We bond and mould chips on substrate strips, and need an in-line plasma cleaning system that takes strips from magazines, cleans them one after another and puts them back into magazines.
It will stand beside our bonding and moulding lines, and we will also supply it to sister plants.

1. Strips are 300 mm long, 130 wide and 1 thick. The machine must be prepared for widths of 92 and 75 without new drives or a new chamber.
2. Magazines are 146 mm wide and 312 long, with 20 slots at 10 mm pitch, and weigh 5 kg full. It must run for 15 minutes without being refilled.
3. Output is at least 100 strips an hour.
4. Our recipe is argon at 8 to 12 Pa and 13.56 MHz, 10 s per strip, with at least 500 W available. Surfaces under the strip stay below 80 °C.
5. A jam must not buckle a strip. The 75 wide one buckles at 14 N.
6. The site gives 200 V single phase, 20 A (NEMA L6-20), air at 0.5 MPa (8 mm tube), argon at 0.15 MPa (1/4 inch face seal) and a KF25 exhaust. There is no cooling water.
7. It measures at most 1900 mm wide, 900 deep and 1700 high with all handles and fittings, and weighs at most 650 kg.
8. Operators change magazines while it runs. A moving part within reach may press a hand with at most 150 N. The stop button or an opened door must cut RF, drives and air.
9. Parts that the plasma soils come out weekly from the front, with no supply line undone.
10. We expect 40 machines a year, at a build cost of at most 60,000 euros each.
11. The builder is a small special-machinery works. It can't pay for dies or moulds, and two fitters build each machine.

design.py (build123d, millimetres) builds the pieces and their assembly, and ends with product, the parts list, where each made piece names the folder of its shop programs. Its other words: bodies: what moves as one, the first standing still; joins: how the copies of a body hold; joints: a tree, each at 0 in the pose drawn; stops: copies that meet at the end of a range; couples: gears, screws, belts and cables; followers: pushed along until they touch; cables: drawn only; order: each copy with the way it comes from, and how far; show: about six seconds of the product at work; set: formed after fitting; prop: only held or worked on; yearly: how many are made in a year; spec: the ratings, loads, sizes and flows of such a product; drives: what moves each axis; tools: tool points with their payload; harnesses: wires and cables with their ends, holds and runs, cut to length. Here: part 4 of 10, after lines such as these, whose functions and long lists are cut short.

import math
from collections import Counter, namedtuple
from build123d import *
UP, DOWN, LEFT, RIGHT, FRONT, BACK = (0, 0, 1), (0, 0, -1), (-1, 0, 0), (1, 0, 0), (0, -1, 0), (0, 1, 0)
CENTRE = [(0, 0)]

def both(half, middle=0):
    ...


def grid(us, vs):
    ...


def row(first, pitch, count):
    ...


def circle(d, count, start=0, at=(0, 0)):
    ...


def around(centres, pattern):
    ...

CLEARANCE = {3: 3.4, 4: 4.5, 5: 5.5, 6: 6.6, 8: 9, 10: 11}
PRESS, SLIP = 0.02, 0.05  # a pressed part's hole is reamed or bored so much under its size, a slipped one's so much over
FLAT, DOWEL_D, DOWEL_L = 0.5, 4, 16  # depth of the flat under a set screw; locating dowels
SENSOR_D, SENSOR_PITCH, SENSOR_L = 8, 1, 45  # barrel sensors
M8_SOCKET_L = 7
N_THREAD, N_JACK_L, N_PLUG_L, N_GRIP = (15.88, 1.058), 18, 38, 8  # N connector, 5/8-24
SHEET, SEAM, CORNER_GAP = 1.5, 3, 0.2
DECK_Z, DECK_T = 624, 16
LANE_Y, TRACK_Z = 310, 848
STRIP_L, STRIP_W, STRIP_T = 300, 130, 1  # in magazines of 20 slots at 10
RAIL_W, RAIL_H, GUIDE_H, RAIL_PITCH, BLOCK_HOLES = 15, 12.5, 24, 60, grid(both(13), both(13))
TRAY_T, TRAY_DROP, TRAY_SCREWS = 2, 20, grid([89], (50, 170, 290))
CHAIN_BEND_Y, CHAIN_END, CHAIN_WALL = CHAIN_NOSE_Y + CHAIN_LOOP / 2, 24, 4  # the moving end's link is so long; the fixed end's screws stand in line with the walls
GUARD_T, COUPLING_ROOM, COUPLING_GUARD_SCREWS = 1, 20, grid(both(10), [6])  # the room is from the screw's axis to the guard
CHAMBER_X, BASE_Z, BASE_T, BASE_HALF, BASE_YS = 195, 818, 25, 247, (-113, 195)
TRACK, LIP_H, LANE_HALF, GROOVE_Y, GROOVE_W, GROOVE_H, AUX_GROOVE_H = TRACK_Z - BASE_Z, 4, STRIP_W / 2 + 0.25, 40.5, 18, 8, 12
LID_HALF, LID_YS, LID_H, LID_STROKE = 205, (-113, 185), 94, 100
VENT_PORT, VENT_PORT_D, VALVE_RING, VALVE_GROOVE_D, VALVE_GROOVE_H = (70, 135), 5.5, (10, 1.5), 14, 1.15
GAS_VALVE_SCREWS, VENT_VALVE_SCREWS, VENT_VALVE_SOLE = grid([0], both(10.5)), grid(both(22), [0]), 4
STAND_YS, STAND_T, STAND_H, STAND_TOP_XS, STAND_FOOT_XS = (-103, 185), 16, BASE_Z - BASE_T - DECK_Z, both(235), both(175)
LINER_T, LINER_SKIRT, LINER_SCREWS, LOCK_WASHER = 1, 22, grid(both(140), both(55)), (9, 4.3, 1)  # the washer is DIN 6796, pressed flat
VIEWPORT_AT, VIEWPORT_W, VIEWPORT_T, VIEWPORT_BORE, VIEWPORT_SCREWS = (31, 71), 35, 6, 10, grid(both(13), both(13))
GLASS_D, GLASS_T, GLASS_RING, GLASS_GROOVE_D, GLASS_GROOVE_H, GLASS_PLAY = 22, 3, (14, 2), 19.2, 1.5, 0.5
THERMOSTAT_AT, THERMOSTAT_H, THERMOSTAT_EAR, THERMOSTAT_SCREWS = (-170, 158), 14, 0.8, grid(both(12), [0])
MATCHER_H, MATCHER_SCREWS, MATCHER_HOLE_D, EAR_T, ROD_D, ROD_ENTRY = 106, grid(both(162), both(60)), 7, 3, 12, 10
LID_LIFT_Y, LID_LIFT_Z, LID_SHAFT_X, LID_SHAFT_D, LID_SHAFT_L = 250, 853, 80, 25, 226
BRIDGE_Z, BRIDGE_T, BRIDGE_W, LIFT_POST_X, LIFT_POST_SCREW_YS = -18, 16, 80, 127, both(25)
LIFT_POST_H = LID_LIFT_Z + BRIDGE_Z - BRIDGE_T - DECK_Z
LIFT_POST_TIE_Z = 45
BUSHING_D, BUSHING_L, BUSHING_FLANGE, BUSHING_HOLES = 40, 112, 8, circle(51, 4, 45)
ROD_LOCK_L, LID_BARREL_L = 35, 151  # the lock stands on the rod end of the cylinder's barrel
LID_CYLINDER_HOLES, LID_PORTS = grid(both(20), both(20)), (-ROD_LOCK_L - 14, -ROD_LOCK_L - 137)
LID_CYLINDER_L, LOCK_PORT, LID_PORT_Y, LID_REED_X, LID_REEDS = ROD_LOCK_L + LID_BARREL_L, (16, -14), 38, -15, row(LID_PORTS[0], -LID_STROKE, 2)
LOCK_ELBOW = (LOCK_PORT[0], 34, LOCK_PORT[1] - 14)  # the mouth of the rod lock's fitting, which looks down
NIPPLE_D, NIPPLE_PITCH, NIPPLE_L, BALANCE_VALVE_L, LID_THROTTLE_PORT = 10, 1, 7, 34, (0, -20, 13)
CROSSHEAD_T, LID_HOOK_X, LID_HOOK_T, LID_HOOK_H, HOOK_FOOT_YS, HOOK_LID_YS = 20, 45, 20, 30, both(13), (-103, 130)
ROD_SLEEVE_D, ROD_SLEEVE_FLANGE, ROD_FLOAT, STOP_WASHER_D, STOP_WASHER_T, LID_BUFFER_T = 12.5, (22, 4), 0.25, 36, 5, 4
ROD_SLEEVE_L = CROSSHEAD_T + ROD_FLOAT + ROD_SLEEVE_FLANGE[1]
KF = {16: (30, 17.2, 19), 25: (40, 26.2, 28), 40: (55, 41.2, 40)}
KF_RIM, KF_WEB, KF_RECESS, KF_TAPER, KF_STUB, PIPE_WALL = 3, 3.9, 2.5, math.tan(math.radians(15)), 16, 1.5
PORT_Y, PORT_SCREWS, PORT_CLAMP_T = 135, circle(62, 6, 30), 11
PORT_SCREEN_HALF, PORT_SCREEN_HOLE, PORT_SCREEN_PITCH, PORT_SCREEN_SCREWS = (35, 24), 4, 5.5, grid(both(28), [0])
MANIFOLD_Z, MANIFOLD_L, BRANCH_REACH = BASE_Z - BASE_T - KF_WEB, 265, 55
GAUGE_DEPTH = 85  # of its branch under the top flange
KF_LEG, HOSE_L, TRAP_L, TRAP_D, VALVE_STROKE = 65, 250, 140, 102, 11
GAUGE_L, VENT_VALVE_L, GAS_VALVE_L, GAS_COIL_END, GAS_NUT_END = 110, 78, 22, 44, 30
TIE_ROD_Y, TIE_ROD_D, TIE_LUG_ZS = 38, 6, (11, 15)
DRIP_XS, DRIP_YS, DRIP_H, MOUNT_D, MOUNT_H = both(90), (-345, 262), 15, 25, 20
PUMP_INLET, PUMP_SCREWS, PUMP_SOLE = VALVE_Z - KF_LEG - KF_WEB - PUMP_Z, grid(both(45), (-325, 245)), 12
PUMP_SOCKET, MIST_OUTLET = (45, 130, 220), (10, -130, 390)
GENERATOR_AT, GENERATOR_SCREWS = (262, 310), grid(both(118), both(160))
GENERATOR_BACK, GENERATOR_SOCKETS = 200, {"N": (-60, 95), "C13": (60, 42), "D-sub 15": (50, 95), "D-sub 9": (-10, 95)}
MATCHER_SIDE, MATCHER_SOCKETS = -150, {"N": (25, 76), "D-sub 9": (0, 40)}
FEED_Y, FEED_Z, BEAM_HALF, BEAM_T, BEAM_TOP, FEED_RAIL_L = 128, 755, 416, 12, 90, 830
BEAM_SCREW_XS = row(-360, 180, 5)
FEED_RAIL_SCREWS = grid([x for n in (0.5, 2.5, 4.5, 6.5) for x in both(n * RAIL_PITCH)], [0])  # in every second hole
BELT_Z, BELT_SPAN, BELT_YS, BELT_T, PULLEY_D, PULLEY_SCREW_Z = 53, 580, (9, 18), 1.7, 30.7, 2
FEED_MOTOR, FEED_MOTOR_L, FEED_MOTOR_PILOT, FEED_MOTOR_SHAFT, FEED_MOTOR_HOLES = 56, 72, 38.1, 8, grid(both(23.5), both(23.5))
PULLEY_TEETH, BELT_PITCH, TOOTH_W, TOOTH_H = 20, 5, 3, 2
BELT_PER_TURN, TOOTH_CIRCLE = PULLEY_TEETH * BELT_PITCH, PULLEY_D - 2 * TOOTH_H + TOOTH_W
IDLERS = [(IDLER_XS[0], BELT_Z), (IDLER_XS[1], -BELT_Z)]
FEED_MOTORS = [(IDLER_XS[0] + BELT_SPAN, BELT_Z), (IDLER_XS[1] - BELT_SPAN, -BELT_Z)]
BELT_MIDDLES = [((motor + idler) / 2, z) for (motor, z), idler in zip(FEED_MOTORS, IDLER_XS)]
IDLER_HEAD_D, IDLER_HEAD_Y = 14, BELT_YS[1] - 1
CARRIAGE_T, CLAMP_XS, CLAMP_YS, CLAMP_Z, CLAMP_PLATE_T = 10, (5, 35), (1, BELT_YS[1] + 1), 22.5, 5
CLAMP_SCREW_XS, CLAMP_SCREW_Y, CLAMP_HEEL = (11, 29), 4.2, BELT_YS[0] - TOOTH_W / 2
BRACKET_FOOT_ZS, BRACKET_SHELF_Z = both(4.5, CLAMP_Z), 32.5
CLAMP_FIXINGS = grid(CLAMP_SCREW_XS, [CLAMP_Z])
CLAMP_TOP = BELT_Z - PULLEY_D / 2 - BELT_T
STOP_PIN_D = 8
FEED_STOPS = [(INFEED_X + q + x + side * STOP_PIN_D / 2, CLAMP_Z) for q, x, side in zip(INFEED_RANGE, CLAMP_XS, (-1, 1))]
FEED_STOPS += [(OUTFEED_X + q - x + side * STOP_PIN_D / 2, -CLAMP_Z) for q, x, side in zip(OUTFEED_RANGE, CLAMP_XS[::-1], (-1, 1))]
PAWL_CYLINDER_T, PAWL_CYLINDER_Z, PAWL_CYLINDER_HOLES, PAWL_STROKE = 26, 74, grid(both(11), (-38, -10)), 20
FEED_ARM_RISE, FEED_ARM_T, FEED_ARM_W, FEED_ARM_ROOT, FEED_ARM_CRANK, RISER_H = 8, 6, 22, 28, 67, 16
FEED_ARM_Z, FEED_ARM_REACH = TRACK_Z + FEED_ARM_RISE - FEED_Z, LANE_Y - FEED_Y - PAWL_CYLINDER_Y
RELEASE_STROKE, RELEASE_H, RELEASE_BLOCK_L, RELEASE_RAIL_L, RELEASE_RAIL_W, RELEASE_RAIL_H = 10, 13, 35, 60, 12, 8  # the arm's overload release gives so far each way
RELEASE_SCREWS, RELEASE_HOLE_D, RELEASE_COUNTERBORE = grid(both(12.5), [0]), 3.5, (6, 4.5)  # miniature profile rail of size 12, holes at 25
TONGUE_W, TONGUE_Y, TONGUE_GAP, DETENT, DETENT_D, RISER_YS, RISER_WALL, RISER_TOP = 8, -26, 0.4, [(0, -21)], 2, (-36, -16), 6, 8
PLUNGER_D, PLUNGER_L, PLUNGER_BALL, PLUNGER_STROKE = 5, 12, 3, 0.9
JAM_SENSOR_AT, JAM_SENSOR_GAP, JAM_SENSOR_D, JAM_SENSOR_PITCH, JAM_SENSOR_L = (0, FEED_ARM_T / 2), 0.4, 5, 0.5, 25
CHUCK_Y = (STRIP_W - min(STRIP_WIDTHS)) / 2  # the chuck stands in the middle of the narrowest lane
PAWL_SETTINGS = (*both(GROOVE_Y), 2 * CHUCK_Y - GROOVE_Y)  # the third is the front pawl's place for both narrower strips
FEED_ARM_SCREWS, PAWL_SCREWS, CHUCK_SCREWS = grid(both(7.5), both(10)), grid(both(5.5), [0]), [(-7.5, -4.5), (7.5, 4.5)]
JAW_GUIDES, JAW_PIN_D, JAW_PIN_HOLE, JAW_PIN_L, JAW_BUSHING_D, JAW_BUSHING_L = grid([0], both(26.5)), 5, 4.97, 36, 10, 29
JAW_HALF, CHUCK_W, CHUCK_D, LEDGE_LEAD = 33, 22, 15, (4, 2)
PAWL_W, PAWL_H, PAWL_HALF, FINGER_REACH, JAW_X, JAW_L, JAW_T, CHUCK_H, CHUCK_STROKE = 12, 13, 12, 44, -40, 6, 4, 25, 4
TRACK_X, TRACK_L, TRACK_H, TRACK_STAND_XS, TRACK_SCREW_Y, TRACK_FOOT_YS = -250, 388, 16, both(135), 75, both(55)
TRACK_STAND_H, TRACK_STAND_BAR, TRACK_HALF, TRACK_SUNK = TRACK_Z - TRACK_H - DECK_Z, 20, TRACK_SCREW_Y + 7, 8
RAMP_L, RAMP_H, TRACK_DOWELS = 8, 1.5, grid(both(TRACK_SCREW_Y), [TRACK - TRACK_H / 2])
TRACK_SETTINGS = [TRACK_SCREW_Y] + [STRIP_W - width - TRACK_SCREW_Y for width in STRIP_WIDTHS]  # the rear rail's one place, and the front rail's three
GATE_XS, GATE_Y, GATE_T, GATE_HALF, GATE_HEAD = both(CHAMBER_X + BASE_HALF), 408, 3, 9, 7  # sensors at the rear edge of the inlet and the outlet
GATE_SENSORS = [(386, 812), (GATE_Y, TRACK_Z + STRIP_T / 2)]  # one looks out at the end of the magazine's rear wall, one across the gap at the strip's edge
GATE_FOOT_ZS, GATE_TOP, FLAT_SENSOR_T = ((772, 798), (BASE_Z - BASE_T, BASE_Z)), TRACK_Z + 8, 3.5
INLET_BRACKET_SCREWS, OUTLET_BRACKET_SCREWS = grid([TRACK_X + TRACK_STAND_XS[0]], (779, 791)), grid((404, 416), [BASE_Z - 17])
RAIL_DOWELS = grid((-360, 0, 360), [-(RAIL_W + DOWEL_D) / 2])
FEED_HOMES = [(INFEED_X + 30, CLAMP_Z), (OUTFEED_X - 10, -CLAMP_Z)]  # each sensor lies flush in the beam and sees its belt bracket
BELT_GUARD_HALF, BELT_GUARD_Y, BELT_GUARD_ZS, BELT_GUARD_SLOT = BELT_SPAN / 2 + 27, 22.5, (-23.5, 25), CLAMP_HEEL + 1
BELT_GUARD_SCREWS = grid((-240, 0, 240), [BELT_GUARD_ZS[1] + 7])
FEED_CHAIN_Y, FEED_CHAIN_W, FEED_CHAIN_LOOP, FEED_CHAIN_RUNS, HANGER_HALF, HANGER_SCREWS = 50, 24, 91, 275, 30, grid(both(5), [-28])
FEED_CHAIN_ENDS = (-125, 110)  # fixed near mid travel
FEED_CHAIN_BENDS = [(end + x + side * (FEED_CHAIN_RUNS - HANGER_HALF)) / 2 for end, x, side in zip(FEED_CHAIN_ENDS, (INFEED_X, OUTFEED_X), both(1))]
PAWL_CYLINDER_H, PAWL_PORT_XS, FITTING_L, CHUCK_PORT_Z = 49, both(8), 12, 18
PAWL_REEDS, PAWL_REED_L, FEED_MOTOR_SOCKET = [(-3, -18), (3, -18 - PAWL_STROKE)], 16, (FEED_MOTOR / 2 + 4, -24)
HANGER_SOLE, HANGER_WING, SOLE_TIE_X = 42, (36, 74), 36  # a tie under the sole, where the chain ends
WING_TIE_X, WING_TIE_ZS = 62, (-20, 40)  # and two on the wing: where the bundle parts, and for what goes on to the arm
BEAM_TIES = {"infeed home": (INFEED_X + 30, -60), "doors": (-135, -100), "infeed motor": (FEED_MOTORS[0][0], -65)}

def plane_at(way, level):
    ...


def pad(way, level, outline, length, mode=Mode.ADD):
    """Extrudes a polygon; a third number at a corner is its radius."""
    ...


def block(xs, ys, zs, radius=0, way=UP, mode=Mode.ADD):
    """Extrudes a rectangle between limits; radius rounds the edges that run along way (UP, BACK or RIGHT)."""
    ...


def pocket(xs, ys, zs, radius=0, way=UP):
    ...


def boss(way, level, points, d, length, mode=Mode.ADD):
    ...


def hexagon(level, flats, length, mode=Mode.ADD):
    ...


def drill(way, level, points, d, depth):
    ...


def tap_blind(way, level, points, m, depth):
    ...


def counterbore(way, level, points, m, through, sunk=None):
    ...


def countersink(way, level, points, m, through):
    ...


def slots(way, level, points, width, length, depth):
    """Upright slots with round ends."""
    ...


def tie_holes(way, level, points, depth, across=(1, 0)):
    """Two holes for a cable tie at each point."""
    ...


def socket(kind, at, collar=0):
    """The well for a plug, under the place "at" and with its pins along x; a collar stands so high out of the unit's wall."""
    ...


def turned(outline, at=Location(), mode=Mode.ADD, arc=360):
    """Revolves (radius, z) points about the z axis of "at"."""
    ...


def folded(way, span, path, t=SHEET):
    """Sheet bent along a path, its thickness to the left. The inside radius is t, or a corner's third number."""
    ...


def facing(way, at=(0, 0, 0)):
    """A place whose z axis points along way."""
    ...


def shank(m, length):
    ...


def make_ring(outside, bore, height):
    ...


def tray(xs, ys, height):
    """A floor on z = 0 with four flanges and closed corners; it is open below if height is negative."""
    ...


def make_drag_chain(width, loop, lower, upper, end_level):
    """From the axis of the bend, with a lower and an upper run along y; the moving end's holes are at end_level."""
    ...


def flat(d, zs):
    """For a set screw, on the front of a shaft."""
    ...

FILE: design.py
def make_port_screen():
    """Keeps the plasma and broken pieces of strip out of the pipe."""
    rings = [at for n in (1, 2, 3) for at in circle(2 * n * PORT_SCREEN_PITCH, 6 * n)]
    with BuildPart() as part:
        block(*map(both, PORT_SCREEN_HALF), (0, LINER_T), 10)
        drill(UP, 0, CENTRE + rings, PORT_SCREEN_HOLE, LINER_T)
        drill(UP, 0, PORT_SCREEN_SCREWS, CLEARANCE[4], LINER_T)
    return part.part


def make_thermostat():
    with BuildPart() as part:
        block(both(16), both(5), (0, THERMOSTAT_EAR), 4)
        turned([(0, 0), (8, 0), (8, 10), (7, 11), (3, 11), (3, THERMOSTAT_H), (0, THERMOSTAT_H)])
        drill(UP, 0, THERMOSTAT_SCREWS, CLEARANCE[3], THERMOSTAT_EAR)
    return part.part


def make_viewport_flange():
    with BuildPart() as part:
        block(both(VIEWPORT_W / 2), both(VIEWPORT_W / 2), (0, VIEWPORT_T), 2)
        turned([(0, VIEWPORT_T), (12, VIEWPORT_T), (12, VIEWPORT_T + 3), (0, VIEWPORT_T + 3)])
        drill(UP, 0, CENTRE, GLASS_D + 0.4, GLASS_T + GLASS_PLAY)
        drill(UP, 0, CENTRE, GLASS_GROOVE_D, GLASS_T + GLASS_GROOVE_H)  # a second O-ring cushions the glass
        drill(UP, 0, CENTRE, VIEWPORT_BORE + 2, VIEWPORT_T + 3)
        drill(UP, 0, VIEWPORT_SCREWS, CLEARANCE[3], VIEWPORT_T)
    return part.part


def make_viewport_glass():
    return make_ring(GLASS_D, 0, GLASS_T)


def matcher_socket(kind):
    return facing(LEFT, (MATCHER_SIDE, *MATCHER_SOCKETS[kind])) * Rot(Z=90)


def generator_socket(kind):
    x, z = GENERATOR_SOCKETS[kind]
    return facing(BACK, (x, GENERATOR_BACK, z))


def make_rf_plug():
    """Its nut, and the sleeve that is crimped on the cable."""
    with BuildPart() as part:
        turned([(0, N_GRIP), (N_THREAD[0] / 2, N_GRIP), (N_THREAD[0] / 2, 0), (10, 0), (10, 18), (8, 20), (8, 24), (6.3, 24), (6.3, N_PLUG_L), (0, N_PLUG_L)])
    return part.part


def make_matcher():
    """Hangs under the shield box by its flange, whose wide holes let it centre on the rod. Let down on the deck, it slides out under the rod."""
    with BuildPart() as part:
        block(both(MATCHER_SIDE), both(85), (0, MATCHER_H), 3)
        block(both(172), both(75), (MATCHER_H - EAR_T, MATCHER_H), 3)
        turned([(0, -ROD_ENTRY - 3), (ROD_D / 2, -ROD_ENTRY - 3), (ROD_D / 2, -1.5), (ROD_D / 2 + 1.5, 0), (0, 0)], Pos(Z=MATCHER_H), Mode.SUBTRACT)
        boss(LEFT, MATCHER_SIDE, [MATCHER_SOCKETS["N"]], N_THREAD[0], N_JACK_L)
        socket("D-sub 9", matcher_socket("D-sub 9"))
        drill(DOWN, MATCHER_H, MATCHER_SCREWS, MATCHER_HOLE_D, EAR_T)
    return part.part


def make_generator():
    with BuildPart() as part:
        block(both(108), both(GENERATOR_BACK), (0, 133), 3)
        block(both(127), both(180), (0, EAR_T), 3)
        slots(BACK, -200, grid(row(-80, 16, 11), [66]), 6, 90, 2)
        boss(BACK, GENERATOR_BACK, [GENERATOR_SOCKETS["N"]], N_THREAD[0], N_JACK_L)
        for kind in ("C13", "D-sub 15", "D-sub 9"):
            socket(kind, generator_socket(kind))
        drill(UP, 0, GENERATOR_SCREWS, CLEARANCE[5], EAR_T)
    return part.part


# Lid lift


def make_lift_post():
    with BuildPart() as part:
        block(both(8), both(BRIDGE_W / 2), (0, LIFT_POST_H))
        tie_holes(RIGHT, -8, [(0, LIFT_POST_TIE_Z)], 16, (0, 1))
        tap_blind(UP, 0, grid([0], LIFT_POST_SCREW_YS), 8, 16)
        tap_blind(DOWN, LIFT_POST_H, grid([0], LIFT_POST_SCREW_YS), 8, 16)
    return part.part


def make_lift_bridge():
    shafts = grid(both(LID_SHAFT_X), [0])
    with BuildPart() as part:
        block(both(LIFT_POST_X + 11), both(BRIDGE_W / 2), (-BRIDGE_T, 0), 3)
        drill(DOWN, 0, shafts, BUSHING_D, BRIDGE_T)
        drill(DOWN, 0, around(shafts, BUSHING_HOLES), 5, BRIDGE_T)
        drill(DOWN, 0, CENTRE, 22, BRIDGE_T)
        counterbore(DOWN, 0, LID_CYLINDER_HOLES, 6, BRIDGE_T)
        drill(DOWN, 0, grid(both(LIFT_POST_X), LIFT_POST_SCREW_YS), CLEARANCE[8], BRIDGE_T)
    return part.part


def make_ball_bushing():
    bore = LID_SHAFT_D / 2 + 0.02
    with BuildPart() as part:
        turned([(bore, BUSHING_FLANGE - BUSHING_L), (BUSHING_D / 2, BUSHING_FLANGE - BUSHING_L), (BUSHING_D / 2, 0), (31, 0), (31, BUSHING_FLANGE), (bore, BUSHING_FLANGE)])
        drill(UP, 0, BUSHING_HOLES, CLEARANCE[5], BUSHING_FLANGE)
    return part.part


def make_lid_shaft():
    with BuildPart() as part:
        boss(DOWN, 0, CENTRE, LID_SHAFT_D, LID_SHAFT_L)
        chamfer(part.edges().filter_by(GeomType.CIRCLE), 1)
        tap_blind(DOWN, 0, CENTRE, 8, 18)
        tap_blind(UP, -LID_SHAFT_L, CENTRE, 8, 18)
    return part.part


def make_lid_cylinder():
    with BuildPart() as part:
        block(both(26), both(26), (-LID_CYLINDER_L, 0), 5)
        drill(DOWN, 0, CENTRE, 16.1, ROD_LOCK_L + 136)
        drill(DOWN, 0, LID_CYLINDER_HOLES, 6, 14)
        boss(FRONT, LID_PORT_Y, grid([0], LID_PORTS), 16, 12)
        drill(FRONT, LID_PORT_Y, grid([0], LID_PORTS), NIPPLE_D, NIPPLE_L + 2)
        boss(BACK, 26, [LOCK_PORT], 10, 14)
        boss(DOWN, LOCK_PORT[1], [LOCK_ELBOW[:2]], 9, LOCK_PORT[1] - LOCK_ELBOW[2])
        for z in LID_REEDS:
            block(both(3, LID_REED_X), (26, 30), both(12, z))
    return part.part


def nipple():
    """The stud by which an air fitting is screwed into a port at z = 0."""
    turned([*shank(NIPPLE_D, NIPPLE_L), (0, 0)])


def make_lid_breather():
    """Leaves the room over the piston open, so that no air ever drives the lid down."""
    with BuildPart() as part:
        nipple()
        hexagon(0, 13, 4)
        turned([(0, 4), (5.5, 4), (4, 18), (0, 18)])
    return part.part


def make_lid_balance_valve():
    """Keeps 0.07 MPa under the piston while the lid sinks."""
    with BuildPart() as part:
        nipple()
        block(both(10), both(11), (0, BALANCE_VALVE_L), 2)
        boss(FRONT, -11, [(0, BALANCE_VALVE_L / 2)], 16, 20)
        drill(DOWN, BALANCE_VALVE_L, CENTRE, NIPPLE_D, NIPPLE_L + 2)
    return part.part


def make_lid_speed_controller():
    """One needle for each way; the tube enters from above."""
    _, port, level = LID_THROTTLE_PORT
    with BuildPart() as part:
        nipple()
        hexagon(0, 14, 4)
        boss(UP, 4, CENTRE, 15, 17)
        boss(BACK, port, [(0, level)], 12, -port)
        boss(UP, 21, CENTRE, 8, 12)
        boss(RIGHT, 0, [(0, level)], 8, 20)
    return part.part


def make_lid_rod():
    with BuildPart() as part:
        boss(DOWN, 0, CENTRE, 16, ROD_LOCK_L + 168)
        drill(DOWN, 0, CENTRE, 8, 16)
    return part.part


def make_crosshead():
    with BuildPart() as part:
        block(both(LID_SHAFT_X + 20), both(25), (0, CROSSHEAD_T), 5)
        drill(UP, 0, grid(both(LID_SHAFT_X), [0]), CLEARANCE[8], CROSSHEAD_T)
        drill(UP, 0, CENTRE, ROD_SLEEVE_D + 2 * ROD_FLOAT, CROSSHEAD_T)
        counterbore(UP, 0, grid(both(LID_HOOK_X), HOOK_FOOT_YS), 8, CROSSHEAD_T)
    return part.part


def make_rod_sleeve():
    """Lets the crosshead float on the cylinder's rod, so that the two shafts alone guide the lid."""
    r, bore, (flange, t) = ROD_SLEEVE_D / 2, CLEARANCE[8] / 2, ROD_SLEEVE_FLANGE
    with BuildPart() as part:
        turned([(bore, 0), (r - 0.3, 0), (r, 0.3), (r, ROD_SLEEVE_L - t), (flange / 2, ROD_SLEEVE_L - t), (flange / 2, ROD_SLEEVE_L - 0.5), (flange / 2 - 0.5, ROD_SLEEVE_L), (bore, ROD_SLEEVE_L)])
    return part.part


def make_lid_hook():
    front, back, foot = LID_LIFT_Y - 25, LID_LIFT_Y + 25, LID_LIFT_Z + CROSSHEAD_T - BASE_Z - LID_H
    with BuildPart() as part:
        pad(RIGHT, -LID_HOOK_T / 2, [(LID_YS[0], 0), (front, 0, 12), (front, foot), (back, foot), (back, LID_HOOK_H, 20), (LID_YS[0], LID_HOOK_H)], LID_HOOK_T)
        counterbore(DOWN, LID_HOOK_H, grid([0], HOOK_LID_YS), 8, LID_HOOK_H)
        tap_blind(UP, foot, around([(0, LID_LIFT_Y)], grid([0], HOOK_FOOT_YS)), 8, 16)
    return part.part


# Vacuum line


def kf_flange(size, at):
    """An ISO-KF flange with its stub; the face lies at "at" and looks along its z axis."""
    rim, recess, tube = (d / 2 for d in KF[size])
    back = -KF_RIM - (rim - tube) * KF_TAPER
    turned([(recess, 0), (rim, 0), (rim, -KF_RIM), (tube, back), (tube, -KF_STUB), (tube - PIPE_WALL, -KF_STUB), (tube - PIPE_WALL, -KF_RECESS), (recess, -KF_RECESS)], at)


def make_manifold_flange():
    with BuildPart() as part:
        kf_flange(40, Location())
    return part.part


def make_manifold_tube():
    with BuildPart() as part:
        boss(DOWN, -KF_STUB, CENTRE, KF[40][2], MANIFOLD_L - 2 * KF_STUB)
        drill(DOWN, 0, CENTRE, KF[40][2] - 2 * PIPE_WALL, MANIFOLD_L)
        drill(LEFT, 0, [(0, -GAUGE_DEPTH)], KF[16][2], KF[40][2])
    return part.part


def make_manifold_branch():
    length = BRANCH_REACH - 16 - KF_STUB
    with BuildPart() as part:
        kf_flange(16, Location())
        boss(DOWN, -KF_STUB, CENTRE, KF[16][2], length)
        drill(DOWN, -KF_STUB, CENTRE, KF[16][2] - 2 * PIPE_WALL, length)
    return part.part


def make_centring_ring(size):
    """ISO-KF centring ring with its O-ring as squeezed; one flange's face is z = 0."""
    lip = KF[size][1] / 2 - 0.1
    with BuildPart() as part:
        turned([(lip - 0.5, -2), (lip, -2), (lip, 0), (lip + 5, 0), (lip + 6, KF_WEB / 2), (lip + 5, KF_WEB), (lip, KF_WEB), (lip, KF_WEB + 2), (lip - 0.5, KF_WEB + 2)])
    return part.part


def kf_ear(size):
    return KF[size][0] / 2 + 11


def make_clamp_half(size):
    """Half of a bolted ISO-KF clamp, about the middle of the joint."""
    rim, bore = KF[size][0] / 2, KF[size][2] / 2 + 2
    flank = [(r, KF_WEB / 2 + KF_RIM + (rim - r) * KF_TAPER) for r in (bore, rim + 2.2)]
    with BuildPart() as part:
        turned([*flank, *[(r, -z) for r, z in flank[::-1]], (bore, -9), (rim + 6, -9), (rim + 6, 9), (bore, 9)], arc=180)
        for side in (-1, 1):
            block(sorted((side * (rim + 3), side * (kf_ear(size) + 6))), (0, 9), both(6))
        pocket(both(rim + 20), (0, 1), both(9))
        drill(BACK, 0, [(kf_ear(size), 0)], CLEARANCE[5], 9)
        drill(BACK, 0, [(-kf_ear(size), 0)], 5, 9)
    return part.part


def make_port_clamp_half():
    """Half of a KF40 bulkhead clamp; the wall is z = 0."""
    rim, bore = KF[40][0] / 2, KF[40][2] / 2 + 2
    flank = [(r, KF_WEB + KF_RIM + (rim - r) * KF_TAPER) for r in (bore, rim + 0.2)]
    with BuildPart() as part:
        turned([*flank, (rim + 0.2, 0), (37.5, 0), (37.5, PORT_CLAMP_T), (bore, PORT_CLAMP_T)], arc=180)
        pocket(both(40), (0, 0.5), (0, PORT_CLAMP_T))
        drill(UP, 0, PORT_SCREWS, 5.3, PORT_CLAMP_T)
    return part.part


def make_main_valve():
    """KF40 angle valve: chamber port up, pump port to the left, air actuator below."""
    bore, neck = KF[40][2] - 2 * PIPE_WALL, KF_LEG - KF_STUB
    with BuildPart() as part:
        block(both(33), both(33), (-115, 36), 6)
        for way in (UP, LEFT):
            boss(way, 0, CENTRE, KF[40][2], neck)
            kf_flange(40, facing(way) * Pos(Z=KF_LEG))
        for way in (UP, LEFT):
            drill(way, 0, CENTRE, bore, neck)
        drill(UP, -24, CENTRE, 56, 52)
        boss(UP, -24, CENTRE, 20, 46 - VALVE_STROKE)
        drill(UP, -115, CENTRE, 10.1, 135)
        boss(BACK, 33, [(0, -90)], 12, 12)
    return part.part


def make_main_valve_poppet():
    with BuildPart() as part:
        turned([(0, -112), (5, -112), (5, 22), (22, 22), (22, 28), (0, 28)])
    return part.part

def make_foreline_hose():
    """Two tie rods, set in rubber washers, bear the 150 N with which the vacuum draws its ends together; it stays free to give sideways."""
    r, pitch, rods, lug = KF[40][2] / 2, 16, grid([0], both(TIE_ROD_Y)), TIE_LUG_ZS[1] - TIE_LUG_ZS[0]
    folds = [corner for z in row(KF_STUB + 8, pitch, int((HOSE_L - 3 * KF_STUB) / pitch)) for corner in ((r, z), (r + 5, z + pitch / 2))]
    with BuildPart() as part:
        turned([(r - PIPE_WALL, KF_STUB), (r, KF_STUB), *folds, (r, HOSE_L - KF_STUB - 8), (r, HOSE_L - KF_STUB), (r - PIPE_WALL, HOSE_L - KF_STUB)])
        kf_flange(40, facing(DOWN))
        kf_flange(40, Pos(Z=HOSE_L))
        for zs in (TIE_LUG_ZS, [HOSE_L - z for z in TIE_LUG_ZS]):
            block(both(r + 6), both(TIE_ROD_Y + 9), zs, 8)
            drill(UP, min(zs), CENTRE, 2 * (r - PIPE_WALL), lug)
            boss(UP, min(zs) - 3, rods, 14, lug + 6)
        boss(UP, TIE_LUG_ZS[0], rods, TIE_ROD_D, HOSE_L - 2 * TIE_LUG_ZS[0])
    return part.part


def make_foreline_trap():
    """Its sieve keeps the pump's oil vapour out of the chamber; a band holds the can's halves together."""
    bore, r, (near, far), (left, right) = KF[40][2] / 2 - PIPE_WALL, TRAP_D / 2, both(TRAP_L / 2 - KF_STUB, TRAP_L / 2), both(6, TRAP_L / 2)
    with BuildPart() as part:
        turned([(bore, near), (bore + PIPE_WALL, near), (r, near + 14), (r, left), (r + 4, left + 2), (r + 4, right - 2), (r, right), (r, far - 14), (bore + PIPE_WALL, far), (bore, far)])
        kf_flange(40, facing(DOWN))
        kf_flange(40, Pos(Z=TRAP_L))
    return part.part


def make_foreline_elbow():
    bend = KF_LEG - KF_STUB
    with BuildPart() as part:
        with BuildSketch(Plane.XY.offset(-bend)):
            Circle(KF[40][2] / 2)
            Circle(KF[40][2] / 2 - PIPE_WALL, mode=Mode.SUBTRACT)
        revolve(axis=Axis((bend, 0, -bend), BACK), revolution_arc=90)
        for way in (RIGHT, DOWN):
            kf_flange(40, facing(way) * Pos(Z=KF_LEG))
    return part.part


def make_vacuum_gauge():
    """The sensor's can, the electronics and the M12 socket."""
    with BuildPart() as part:
        kf_flange(16, facing(DOWN))
        turned([(0, KF_STUB), (19, KF_STUB), (22, KF_STUB + 3), (22, 44), (25, 44), (25, GAUGE_L - 14), (23, GAUGE_L - 12), (6, GAUGE_L - 12), (6, GAUGE_L), (0, GAUGE_L)])
    return part.part


def valve_port():
    """The outlet in a flanged valve's sole, with the groove for its O-ring."""
    drill(UP, 0, CENTRE, VENT_PORT_D, 6)
    turned([(VALVE_RING[0] / 2, 0), (VALVE_GROOVE_D / 2, 0), (VALVE_GROOVE_D / 2, VALVE_GROOVE_H), (VALVE_RING[0] / 2, VALVE_GROOVE_H)], mode=Mode.SUBTRACT)


def make_vent_valve():
    """The coil lies in line; the air enters by a sintered filter at the side."""
    with BuildPart() as part:
        block(both(27), both(14), (0, VENT_VALVE_SOLE), 3)
        block(both(14), both(14), (0, 32), 3)
        turned([(0, 32), (8, 32), (8, 35), (17, 35), (17, VENT_VALVE_L - 12), (4, VENT_VALVE_L - 12), (4, VENT_VALVE_L), (0, VENT_VALVE_L)])
        turned([(0, 14), (8, 14), (8, 20), (6.5, 20), (5, 38), (0, 38)], facing(BACK, (0, 0, 18)))
        valve_port()
        drill(UP, 0, VENT_VALVE_SCREWS, CLEARANCE[4], VENT_VALVE_SOLE)
    return part.part


def make_gas_valve():
    """The pipe's face seal nut is below, and the coil lies toward the back."""
    middle = [(0, GAS_VALVE_L / 2)]
    with BuildPart() as part:
        block(both(10), both(14), (0, GAS_VALVE_L), 1)
        boss(BACK, 14, middle, 17, GAS_COIL_END - 14)
        boss(BACK, GAS_COIL_END, middle, 8, M8_SOCKET_L)
        boss(LEFT, -10, middle, 19, GAS_NUT_END - 10)
        valve_port()
        drill(UP, 0, GAS_VALVE_SCREWS, CLEARANCE[3], GAS_VALVE_L)
    return part.part


def make_vacuum_pump():
    """Two-stage rotary vane pump with its mist filter, about the inlet's axis."""
    with BuildPart() as part:
        block(both(62), (-340, 260), (0, PUMP_SOLE), 8)
        block(both(78), (-310, -45), (PUMP_SOLE, 235), 18, BACK)
        block(both(84), both(45), (PUMP_SOLE, 250), 10, BACK)
        boss(BACK, 45, [(0, 125)], 150, 185)
        block(both(45), (80, 180), (190, 240), 6)
        boss(FRONT, -310, [(10, 130)], 44, 6)
        boss(FRONT, -310, [(10, 70)], 18, 10)
        boss(UP, 250, CENTRE, KF[40][2], PUMP_INLET - KF_STUB - 250)
        kf_flange(40, Pos(Z=PUMP_INLET))
        drill(DOWN, PUMP_INLET, CENTRE, KF[40][2] - 2 * PIPE_WALL, 70)
        socket("C13", facing(RIGHT, PUMP_SOCKET) * Rot(Z=90))
        turned([(0, -155), (14, -155), (14, -125), (48, -120), (48, -25), (14, -20), (14, 0), (0, 0)], Pos(*MIST_OUTLET))
        drill(UP, 0, PUMP_SCREWS, CLEARANCE[8], PUMP_SOLE)
    return part.part


def make_drip_tray():
    with BuildPart() as part:
        tray(DRIP_XS, DRIP_YS, DRIP_H)
        drill(UP, 0, PUMP_SCREWS, CLEARANCE[8], SHEET)
    return part.part


def make_pump_mount():
    r = MOUNT_D / 2
    with BuildPart() as part:
        turned([*shank(8, 12), (r, 0), (r, 2), (r - 1.5, MOUNT_H / 2), (r, MOUNT_H - 2), (r, MOUNT_H), (0, MOUNT_H)])
        drill(DOWN, MOUNT_H, CENTRE, 8, 10)
    return part.part


# Strip feed


def make_feed_beam():
    with BuildPart() as part:
        block(both(BEAM_HALF), (-BEAM_T, 0), (DECK_Z - FEED_Z, BEAM_TOP))
        drill(FRONT, 0, FEED_RAIL_SCREWS + around(FEED_MOTORS, FEED_MOTOR_HOLES), 4, BEAM_T)
        drill(FRONT, 0, FEED_MOTORS, FEED_MOTOR_PILOT + 0.1, BEAM_T)
        drill(FRONT, 0, FEED_STOPS, STOP_PIN_D - PRESS, BEAM_T)
        drill(FRONT, 0, RAIL_DOWELS, DOWEL_D - PRESS, BEAM_T)
        drill(FRONT, 0, FEED_HOMES, SENSOR_D, BEAM_T)
        drill(FRONT, 0, [(x + u, z + math.copysign(v, z)) for x, z in BELT_MIDDLES for u, v in BELT_GUARD_SCREWS], 4, BEAM_T)
        tie_holes(FRONT, 0, BEAM_TIES.values(), BEAM_T)
        for x, z in IDLERS:  # slots, to tension the belts
            pocket(both(7, x), (-BEAM_T, 0), both(3.2, z), 3.1, BACK)
        tap_blind(UP, DECK_Z - FEED_Z, grid(BEAM_SCREW_XS, [-BEAM_T / 2]), 6, 17)
    return part.part


def make_feed_motor():
    half = FEED_MOTOR / 2
    with BuildPart() as part:
        block(both(half), both(half), (-FEED_MOTOR_L, 0), 3)
        for x, y in grid(both(half), both(half)):
            pocket(both(9.5, x), both(9.5, y), (-FEED_MOTOR_L, -5), 4)
        boss(UP, 0, CENTRE, FEED_MOTOR_PILOT, 1.6)
        drill(DOWN, 1.6, CENTRE, FEED_MOTOR_SHAFT + 0.1, 55)
        drill(DOWN, 0, FEED_MOTOR_HOLES, CLEARANCE[4], 5)
        socket("JST VH 4", facing(BACK, (0, *FEED_MOTOR_SOCKET)), FEED_MOTOR_SOCKET[0] - half)
    return part.part


def make_feed_motor_shaft():
    with BuildPart() as part:
        boss(DOWN, 30, CENTRE, FEED_MOTOR_SHAFT, 82)
        flat(FEED_MOTOR_SHAFT, (8, 30))
    return part.part


def pulley(bore, hub):
    near, far, r = BELT_YS[0] - 1, BELT_YS[1] + 1, PULLEY_D / 2
    turned([(bore / 2, hub), (10, hub), (10, near - 1), (18, near - 1), (18, near), (r, near), (r, far), (18, far), (18, far + 1), (bore / 2, far + 1)])
    drill(UP, near, circle(TOOTH_CIRCLE, PULLEY_TEETH), TOOTH_W, far - near)


def make_drive_pulley():
    with BuildPart() as part:
        pulley(FEED_MOTOR_SHAFT, -3)
        drill(BACK, -10, [(0, PULLEY_SCREW_Z)], 4, 10)
    return part.part


def make_idler_pulley():
    with BuildPart() as part:
        pulley(10.05, 3.1)
        drill(UP, IDLER_HEAD_Y - 0.1, CENTRE, IDLER_HEAD_D + 1, 4)
    return part.part


def make_idler_stud():
    r, head = IDLER_HEAD_D / 2, IDLER_HEAD_Y
    with BuildPart() as part:
        turned([(0, -BEAM_T - 8), (3, -BEAM_T - 8), (3, 0), (8, 0), (8, 3), (5, 3), (5, head), (r, head), (r, head + 3), (0, head + 3)])
    return part.part


def make_feed_belt():
    runs = grid(row(-BELT_SPAN / 2, BELT_PITCH, BELT_SPAN // BELT_PITCH + 1), both(TOOTH_CIRCLE / 2))
    wraps = [(x + math.copysign(BELT_SPAN / 2, x), z) for x, z in circle(TOOTH_CIRCLE, PULLEY_TEETH) if round(x)]
    with BuildPart() as part:
        with BuildSketch(plane_at(BACK, BELT_YS[0])):
            SlotCenterToCenter(BELT_SPAN, PULLEY_D + 2 * BELT_T)
            SlotCenterToCenter(BELT_SPAN, PULLEY_D, mode=Mode.SUBTRACT)
            with Locations(*runs, *wraps):
                Circle(TOOTH_W / 2 - 0.05)
        extrude(amount=BELT_YS[1] - BELT_YS[0], dir=BACK)
    return part.part


def make_feed_carriage():
    with BuildPart() as part:
        block(both(35), (0, CARRIAGE_T), (-35, PAWL_CYLINDER_Z), 3, BACK)
        counterbore(FRONT, CARRIAGE_T, BLOCK_HOLES + CLAMP_FIXINGS + [(-x, -z) for x, z in CLAMP_FIXINGS], 4, CARRIAGE_T)
        drill(BACK, 0, around([(0, PAWL_CYLINDER_Z)], PAWL_CYLINDER_HOLES) + HANGER_SCREWS, 4, CARRIAGE_T)
    return part.part


def make_belt_bracket():
    """Reaches round the lip of the belt's guard."""
    sole, throat = BRACKET_FOOT_ZS
    with BuildPart() as part:
        block(CLAMP_XS, (CLAMP_YS[0], GUIDE_H), BRACKET_FOOT_ZS)
        block(CLAMP_XS, CLAMP_YS, (sole, CLAMP_TOP))
        pocket(CLAMP_XS, (CLAMP_HEEL, GUIDE_H), (throat, BRACKET_SHELF_Z))
        tap_blind(FRONT, GUIDE_H, CLAMP_FIXINGS, 4, 12)
        tap_blind(DOWN, CLAMP_TOP, grid(CLAMP_SCREW_XS, [CLAMP_SCREW_Y]), 3, 7)
    return part.part


def make_belt_clamp():
    near, far = BELT_YS
    with BuildPart() as part:
        block(CLAMP_XS, CLAMP_YS, (0, BELT_T + CLAMP_PLATE_T))
        pocket(CLAMP_XS, (CLAMP_HEEL - 0.1, GUIDE_H), (0, BELT_T))
        slots(UP, BELT_T, grid(row(CLAMP_XS[0] + BELT_PITCH / 2, BELT_PITCH, 6), [far]), TOOTH_W, 2 * (far - near) + TOOTH_W, TOOTH_H)
        drill(UP, 0, grid(CLAMP_SCREW_XS, [CLAMP_SCREW_Y]), CLEARANCE[3], BELT_T + CLAMP_PLATE_T)
    return part.part


def make_belt_guard():
    """Boxes in a belt and its pulleys; the slot that is left for the bracket faces the rail and is narrower than a finger."""
    (lip, roof), half, face, relief = BELT_GUARD_ZS, BELT_GUARD_HALF, BELT_GUARD_Y, 2 * GUARD_T + 0.5
    with BuildPart() as part:
        folded(RIGHT, both(half - relief), [(BELT_GUARD_SLOT, lip), (face, lip), (face, roof), (GUARD_T, roof), (GUARD_T, BEAM_TOP - BELT_Z)], GUARD_T)
        folded(UP, (lip + relief, roof - relief), [(half, 0.5), (half, face), (-half, face), (-half, 0.5)], GUARD_T)
        drill(BACK, 0, BELT_GUARD_SCREWS, CLEARANCE[4], GUARD_T)
    return part.part


def make_chain_hanger():
    """Carries the moving end of a feed chain and the ties after it: one end serves the infeed, the other the outfeed."""
    face, sole, (inner, outer), (low, high) = GUIDE_H + CARRIAGE_T, DECK_Z + FEED_CHAIN_LOOP + 0.5 - FEED_Z, HANGER_WING, WING_TIE_ZS
    with BuildPart() as part:
        folded(RIGHT, both(HANGER_SOLE), [(face, -21), (face, sole), (FEED_CHAIN_Y + FEED_CHAIN_W / 2, sole)], TRAY_T)
        for side in (-1, 1):
            pad(BACK, face, [(side * inner, low - 12), (side * outer, low - 12, 4), (side * outer, high + 8, 4), (side * inner, high + 8, 4)], TRAY_T)
        drill(BACK, face, HANGER_SCREWS, CLEARANCE[4], TRAY_T)
        drill(UP, sole, around(grid(both(HANGER_HALF - CHAIN_END / 2), [FEED_CHAIN_Y]), grid(both(CHAIN_END / 4), [0])), CLEARANCE[4], TRAY_T)
        tie_holes(UP, sole, grid(both(SOLE_TIE_X), [FEED_CHAIN_Y]), TRAY_T, (0, 0.8))
        tie_holes(BACK, face, grid(both(WING_TIE_X), WING_TIE_ZS), TRAY_T)
    return part.part


def make_feed_chain(k):
    lower = abs(FEED_CHAIN_ENDS[k] - FEED_CHAIN_BENDS[k])
    return make_drag_chain(FEED_CHAIN_W, FEED_CHAIN_LOOP, lower, FEED_CHAIN_RUNS - lower, FEED_CHAIN_LOOP - 2)


def make_pawl_cylinder():
    with BuildPart() as part:
        block(both(29), both(PAWL_CYLINDER_T / 2), (-PAWL_CYLINDER_H, 0), 2)
        boss(DOWN, -PAWL_CYLINDER_H, grid(PAWL_PORT_XS, [0]), 9, FITTING_L)
        boss(BACK, 0, grid(PAWL_PORT_XS, [-PAWL_CYLINDER_H - FITTING_L / 2]), 6, PAWL_CYLINDER_T / 2)  # the speed controllers' needles
        for x, z in PAWL_REEDS:  # reed switches
            block(both(2, x), row(PAWL_CYLINDER_T / 2, 3, 2), both(PAWL_REED_L / 2, z))
        drill(DOWN, 0, grid(both(21), [0]), 8.06, PAWL_CYLINDER_H)
        drill(DOWN, 0, CENTRE, 6.1, 42)
        counterbore(FRONT, PAWL_CYLINDER_T / 2, PAWL_CYLINDER_HOLES, 4, PAWL_CYLINDER_T)
    return part.part


def make_pawl_cylinder_plate():
    top = FEED_ARM_Z - RISER_H - PAWL_CYLINDER_Z
    with BuildPart() as part:
        block(both(28), both(11), (top - 8, top), 2)
        boss(DOWN, top - 8, grid(both(21), [0]), 8, 74)
        boss(DOWN, top - 8, grid(both(21), [0]), 12, top - 8)
        boss(DOWN, -PAWL_CYLINDER_H - PAWL_STROKE, grid(both(21), [0]), 12, 3)
        boss(DOWN, top - 8, CENTRE, 6, 44)
        drill(DOWN, top, RELEASE_SCREWS, 3, 7)
    return part.part


def make_arm_riser():
    """Carries the release's rail. The arm's tongue lies in its pocket, whose ends stop it. A ball plunger in the floor holds the tongue with 9 to 12 N
    either way; the widest strip buckles at 24 N, the narrowest at 14. The sensor in the wall sees the tongue leave."""
    front = RISER_YS[0]
    with BuildPart() as part:
        block(both(RELEASE_RAIL_L / 2), (front, 15), (-RISER_H, -RELEASE_H))
        block(both(20), RISER_YS, (-RISER_H, RISER_TOP))
        pocket(both(TONGUE_W / 2 + RELEASE_STROKE), (front + RISER_WALL, 0), (-TONGUE_GAP, RISER_TOP), 3.5)
        drill(UP, -RISER_H, RELEASE_SCREWS, CLEARANCE[3], RISER_H - RELEASE_H)
        drill(UP, -RISER_H, DETENT, PLUNGER_D, RISER_H)
        drill(BACK, front, [JAM_SENSOR_AT], JAM_SENSOR_D, RISER_WALL)
    return part.part


def make_release_rail():
    with BuildPart() as part:
        block(both(RELEASE_RAIL_L / 2), both(RELEASE_RAIL_W / 2), (0, RELEASE_RAIL_H))
        for y in both(RELEASE_RAIL_W / 2):
            pocket(both(RELEASE_RAIL_L / 2), both(1, y), (4.5, 6.5))
        drill(DOWN, RELEASE_RAIL_H, RELEASE_SCREWS, RELEASE_HOLE_D, RELEASE_RAIL_H)
        drill(DOWN, RELEASE_RAIL_H, RELEASE_SCREWS, *RELEASE_COUNTERBORE)
    return part.part


def make_release_block():
    half, ends = RELEASE_RAIL_W / 2 + 0.03, both(RELEASE_BLOCK_L / 2)
    with BuildPart() as part:
        block(ends, both(13.5), (3, RELEASE_H))
        pocket(ends, both(half), (0, RELEASE_RAIL_H + 0.03))
        for y in both(half):
            block(ends, both(1, y), (4.53, 6.47))
        drill(DOWN, RELEASE_H, FEED_ARM_SCREWS, 3, 5)
    return part.part


def make_ball_plunger():
    """Its nose, z = 0, is set flush with the floor of the riser's pocket."""
    with BuildPart() as part:
        turned([*shank(PLUNGER_D, PLUNGER_L), (0, 0)])
        drill(DOWN, 0, CENTRE, PLUNGER_BALL + SLIP, PLUNGER_BALL)
        pocket(both(0.4), both(PLUNGER_D / 2), (-PLUNGER_L, 1 - PLUNGER_L))
    return part.part


def make_plunger_ball():
    with BuildPart() as part:
        Sphere(PLUNGER_BALL / 2)
    return part.part


def make_jam_sensor():
    r = JAM_SENSOR_D / 2
    with BuildPart() as part:
        turned([(0, 0), (r - 0.3, 0), (r, 0.3), (r, JAM_SENSOR_L - 5), (r - 0.7, JAM_SENSOR_L - 5), (r - 0.7, JAM_SENSOR_L), (0, JAM_SENSOR_L)])
    return part.part


def make_feed_arm():
    """Cranked toward the magazine, with the release's tongue in front; the outfeed takes the same arm turned over."""
    (outer, inner), root, end, (left, right) = both(FEED_ARM_W / 2, -FEED_ARM_CRANK), FEED_ARM_ROOT / 2, FEED_ARM_REACH + CHUCK_Y + JAW_HALF + 3, both(TONGUE_W / 2)
    hand, chuck = [(-FEED_ARM_CRANK, FEED_ARM_REACH)], [(-FEED_ARM_CRANK, FEED_ARM_REACH + CHUCK_Y)]
    tongue = [(left, -root, 1), (left, TONGUE_Y, 1), (right, TONGUE_Y, 1), (right, -root, 1)]
    with BuildPart() as part:
        pad(UP, -FEED_ARM_T / 2, [*tongue, (root, -root, 2), (root, root, 2), (inner, root, 8), (inner, end, 2), (outer, end, 2), (outer, -root, 12)], FEED_ARM_T)
        drill(UP, -FEED_ARM_T / 2, FEED_ARM_SCREWS, CLEARANCE[3], FEED_ARM_T)
        drill(UP, -FEED_ARM_T / 2, DETENT, DETENT_D, FEED_ARM_T)
        drill(UP, -FEED_ARM_T / 2, around(hand, around(grid([0], PAWL_SETTINGS), PAWL_SCREWS)), CLEARANCE[4], FEED_ARM_T)
        drill(UP, -FEED_ARM_T / 2, around(chuck, CHUCK_SCREWS), 3, FEED_ARM_T)
        drill(UP, -FEED_ARM_T / 2, chuck, 7, FEED_ARM_T)
        drill(UP, -FEED_ARM_T / 2, around(chuck, JAW_GUIDES), JAW_BUSHING_D + SLIP, FEED_ARM_T)
    return part.part


def make_infeed_pawl():
    """Pushes with its right face; the ledge on its left is the chuck's fixed jaw. The lift offers a strip 1 over the ledge and then sets it down; the ramp picks up one that sags."""
    ledge, nose, (run, fall) = -FEED_ARM_RISE, JAW_X - JAW_L, LEDGE_LEAD
    with BuildPart() as part:
        pad(BACK, -PAWL_W / 2, [(PAWL_HALF, 0), (-PAWL_HALF, 0), (-PAWL_HALF, ledge, 3.5), (nose + run, ledge), (nose, ledge - fall), (nose, -PAWL_H), (PAWL_HALF, -PAWL_H)], PAWL_W)
        drill(DOWN, 0, PAWL_SCREWS, 4, PAWL_H)
    return part.part


def make_outfeed_pawl():
    with BuildPart() as part:
        pad(BACK, -PAWL_W / 2, [(FINGER_REACH - 3, 0), (-PAWL_HALF, 0), (-PAWL_HALF, -PAWL_H), (FINGER_REACH, -PAWL_H), (FINGER_REACH, -3)], PAWL_W)
        drill(DOWN, 0, PAWL_SCREWS, 4, PAWL_H)
    return part.part


def make_chuck_jaw():
    """Open, it passes between two strips of a magazine; shut, it reaches the rear pawl's ledge, and so grips the thinnest strip.
    It fits between the lips of the narrowest lane. Its second notch takes the front pawl when that is set back."""
    nose, heel, (inner, outer) = JAW_X - JAW_L, -PAWL_HALF - 4, both(PAWL_W / 2 + 1, GROOVE_Y - CHUCK_Y)
    side = [(8, inner, 2), (heel, inner, 1), (heel, outer, 1), (8, outer, 2), (8, JAW_HALF, 3), (heel - 8, JAW_HALF, 3), (nose, outer, 1)]
    with BuildPart() as part:
        pad(DOWN, 0, side + [(x, -y, radius) for x, y, radius in side[::-1]], JAW_T)
        countersink(UP, -JAW_T, CENTRE, 3, JAW_T)
        drill(DOWN, 0, JAW_GUIDES, JAW_PIN_HOLE, JAW_T)  # two pins in ball bushings take the grip's moment off the cylinder's rod
    return part.part


def make_chuck_cylinder():
    with BuildPart() as part:
        block(both(CHUCK_W / 2), both(CHUCK_D / 2), (0, CHUCK_H), 1)
        boss(RIGHT, CHUCK_W / 2, [(0, CHUCK_PORT_Z)], 8, FITTING_L)
        turned([(0, 0), (3.03, 0), (3.03, 8), (5.03, 8), (5.03, 13 + CHUCK_STROKE), (0, 13 + CHUCK_STROKE)], mode=Mode.SUBTRACT)
        drill(UP, 0, CHUCK_SCREWS, CLEARANCE[3], CHUCK_H)
    return part.part


def make_chuck_rod():
    """A countersunk screw from below draws the jaw against its end, so that neither has to turn."""
    with BuildPart() as part:
        turned([(0, -FEED_ARM_T), (3, -FEED_ARM_T), (3, 8 + CHUCK_STROKE), (5, 8 + CHUCK_STROKE), (5, 13 + CHUCK_STROKE), (0, 13 + CHUCK_STROKE)])
        drill(UP, -FEED_ARM_T, CENTRE, 3, 6)
    return part.part


def make_track_rail():
    """Each end has a ramp, a flared lip and a dowel's hole, so that one rail serves on either side."""
    lip, end = LANE_HALF - TRACK_SCREW_Y, TRACK_L / 2
    flat = end - RAMP_L
    with BuildPart() as part:
        pad(FRONT, 7, [(-end, -TRACK_H), (end, -TRACK_H), (end, -RAMP_H), (flat, 0), (-flat, 0), (-end, -RAMP_H)], 11 - lip)
        pad(UP, 0, [(-flat, 7), (-flat, lip + 1.5), (10 - flat, lip), (flat - 10, lip), (flat, lip + 1.5), (flat, 7)], LIP_H)
        counterbore(DOWN, LIP_H, grid(TRACK_STAND_XS, [0]), 4, TRACK_H + LIP_H, TRACK_SUNK)
        for way in (LEFT, RIGHT):
            drill(way, -way[0] * end, [(0, -TRACK_H / 2)], DOWEL_D + SLIP, DOWEL_L / 2)
    return part.part


def make_track_stand():
    with BuildPart() as part:
        block(both(STAND_T / 2), both(TRACK_HALF), (0, TRACK_STAND_H))
        pocket(both(STAND_T / 2), both(TRACK_SCREW_Y - 25), (35, TRACK_STAND_H - TRACK_STAND_BAR), 15, RIGHT)
        tap_blind(UP, 0, grid([0], TRACK_FOOT_YS), 6, 16)
        tap_blind(DOWN, TRACK_STAND_H, grid([0], TRACK_SETTINGS), 4, 10)
        drill(DOWN, TRACK_STAND_H, CENTRE, SENSOR_D, TRACK_STAND_BAR)
        tap_blind(FRONT, TRACK_HALF, [(0, z - DECK_Z) for _, z in INLET_BRACKET_SCREWS], 4, 8)
    return part.part


def make_barrel_sensor():
    """Looks along z from its face; its tail is an M8 socket, or the sleeve of its lead."""
    r = SENSOR_D / 2
    with BuildPart() as part:
        turned([(0, 0), (r - 0.5, 0), (r, -0.5), (r, M8_SOCKET_L - SENSOR_L), (r - 0.7, M8_SOCKET_L - SENSOR_L), (r - 0.7, -SENSOR_L), (0, -SENSOR_L)])
    return part.part


def make_flat_sensor(beam):
    """Its head reaches through the side panel's opening, with the lens on top (beam UP) or on the front edge; the lead is on the rear edge."""
    front = -GATE_HALF - 1
    with BuildPart() as part:
        block(both(5), both(front), (0, FLAT_SENSOR_T), 1)
        block(both(3), (front, front + 6), (0, GATE_HEAD), 1)
        if beam == UP:
            drill(DOWN, GATE_HEAD, [(0, front + 3)], 4, 0.5)
        else:
            drill(BACK, front, [(0, GATE_HEAD - 1.2)], 2, 0.5)
        drill(UP, 0, CENTRE, CLEARANCE[3], FLAT_SENSOR_T)
    return part.part


def make_inlet_sensor_bracket():
    stand, rear = LANE_Y + TRACK_HALF - GATE_Y, GATE_HALF
    foot, top = [z - TRACK_Z for z in GATE_FOOT_ZS[0]], GATE_TOP - TRACK_Z
    screws, sensors = around([(-GATE_XS[0], -TRACK_Z)], INLET_BRACKET_SCREWS), around([(-GATE_Y, -TRACK_Z)], GATE_SENSORS)
    nose, (under, over) = sensors[0][0] - GATE_HALF, both(7, sensors[0][1])
    with BuildPart() as part:
        folded(UP, foot, [(-GATE_T, rear), (-GATE_T, stand, 4), (screws[0][0] + STAND_T / 2, stand)], GATE_T)
        pad(LEFT, 0, [(-5, foot[1]), (rear, foot[1]), (rear, top, 3), (-rear, top, 3), (-rear, over, 2), (nose, over, 3), (nose, under, 3), (-5, under, 2)], GATE_T)
        drill(BACK, stand, screws, CLEARANCE[4], GATE_T)
        drill(LEFT, 0, sensors, 3, GATE_T)
    return part.part

def make_outlet_sensor_bracket():
    (sole, step), top = [z - TRACK_Z for z in GATE_FOOT_ZS[1]], GATE_TOP - TRACK_Z
    screws, sensors = (around([(-GATE_Y, -TRACK_Z)], points) for points in (OUTLET_BRACKET_SCREWS, GATE_SENSORS))
    nose, end = sensors[0][0] - GATE_HALF, screws[-1][0] + 8
    with BuildPart() as part:
        pad(RIGHT, 0, [(nose, sole, 3), (end, sole, 3), (end, step, 3), (GATE_HALF, step, 3), (GATE_HALF, top, 3), (-GATE_HALF, top, 3), (-GATE_HALF, step, 3), (nose, step, 3)], GATE_T)
        drill(RIGHT, 0, screws, CLEARANCE[4], GATE_T)
        drill(RIGHT, 0, sensors, 3, GATE_T)
    return part.part


def make_strip():
    with BuildPart() as part:
        block(both(STRIP_L / 2), both(STRIP_W / 2), (0, STRIP_T), 2)
    return part.part
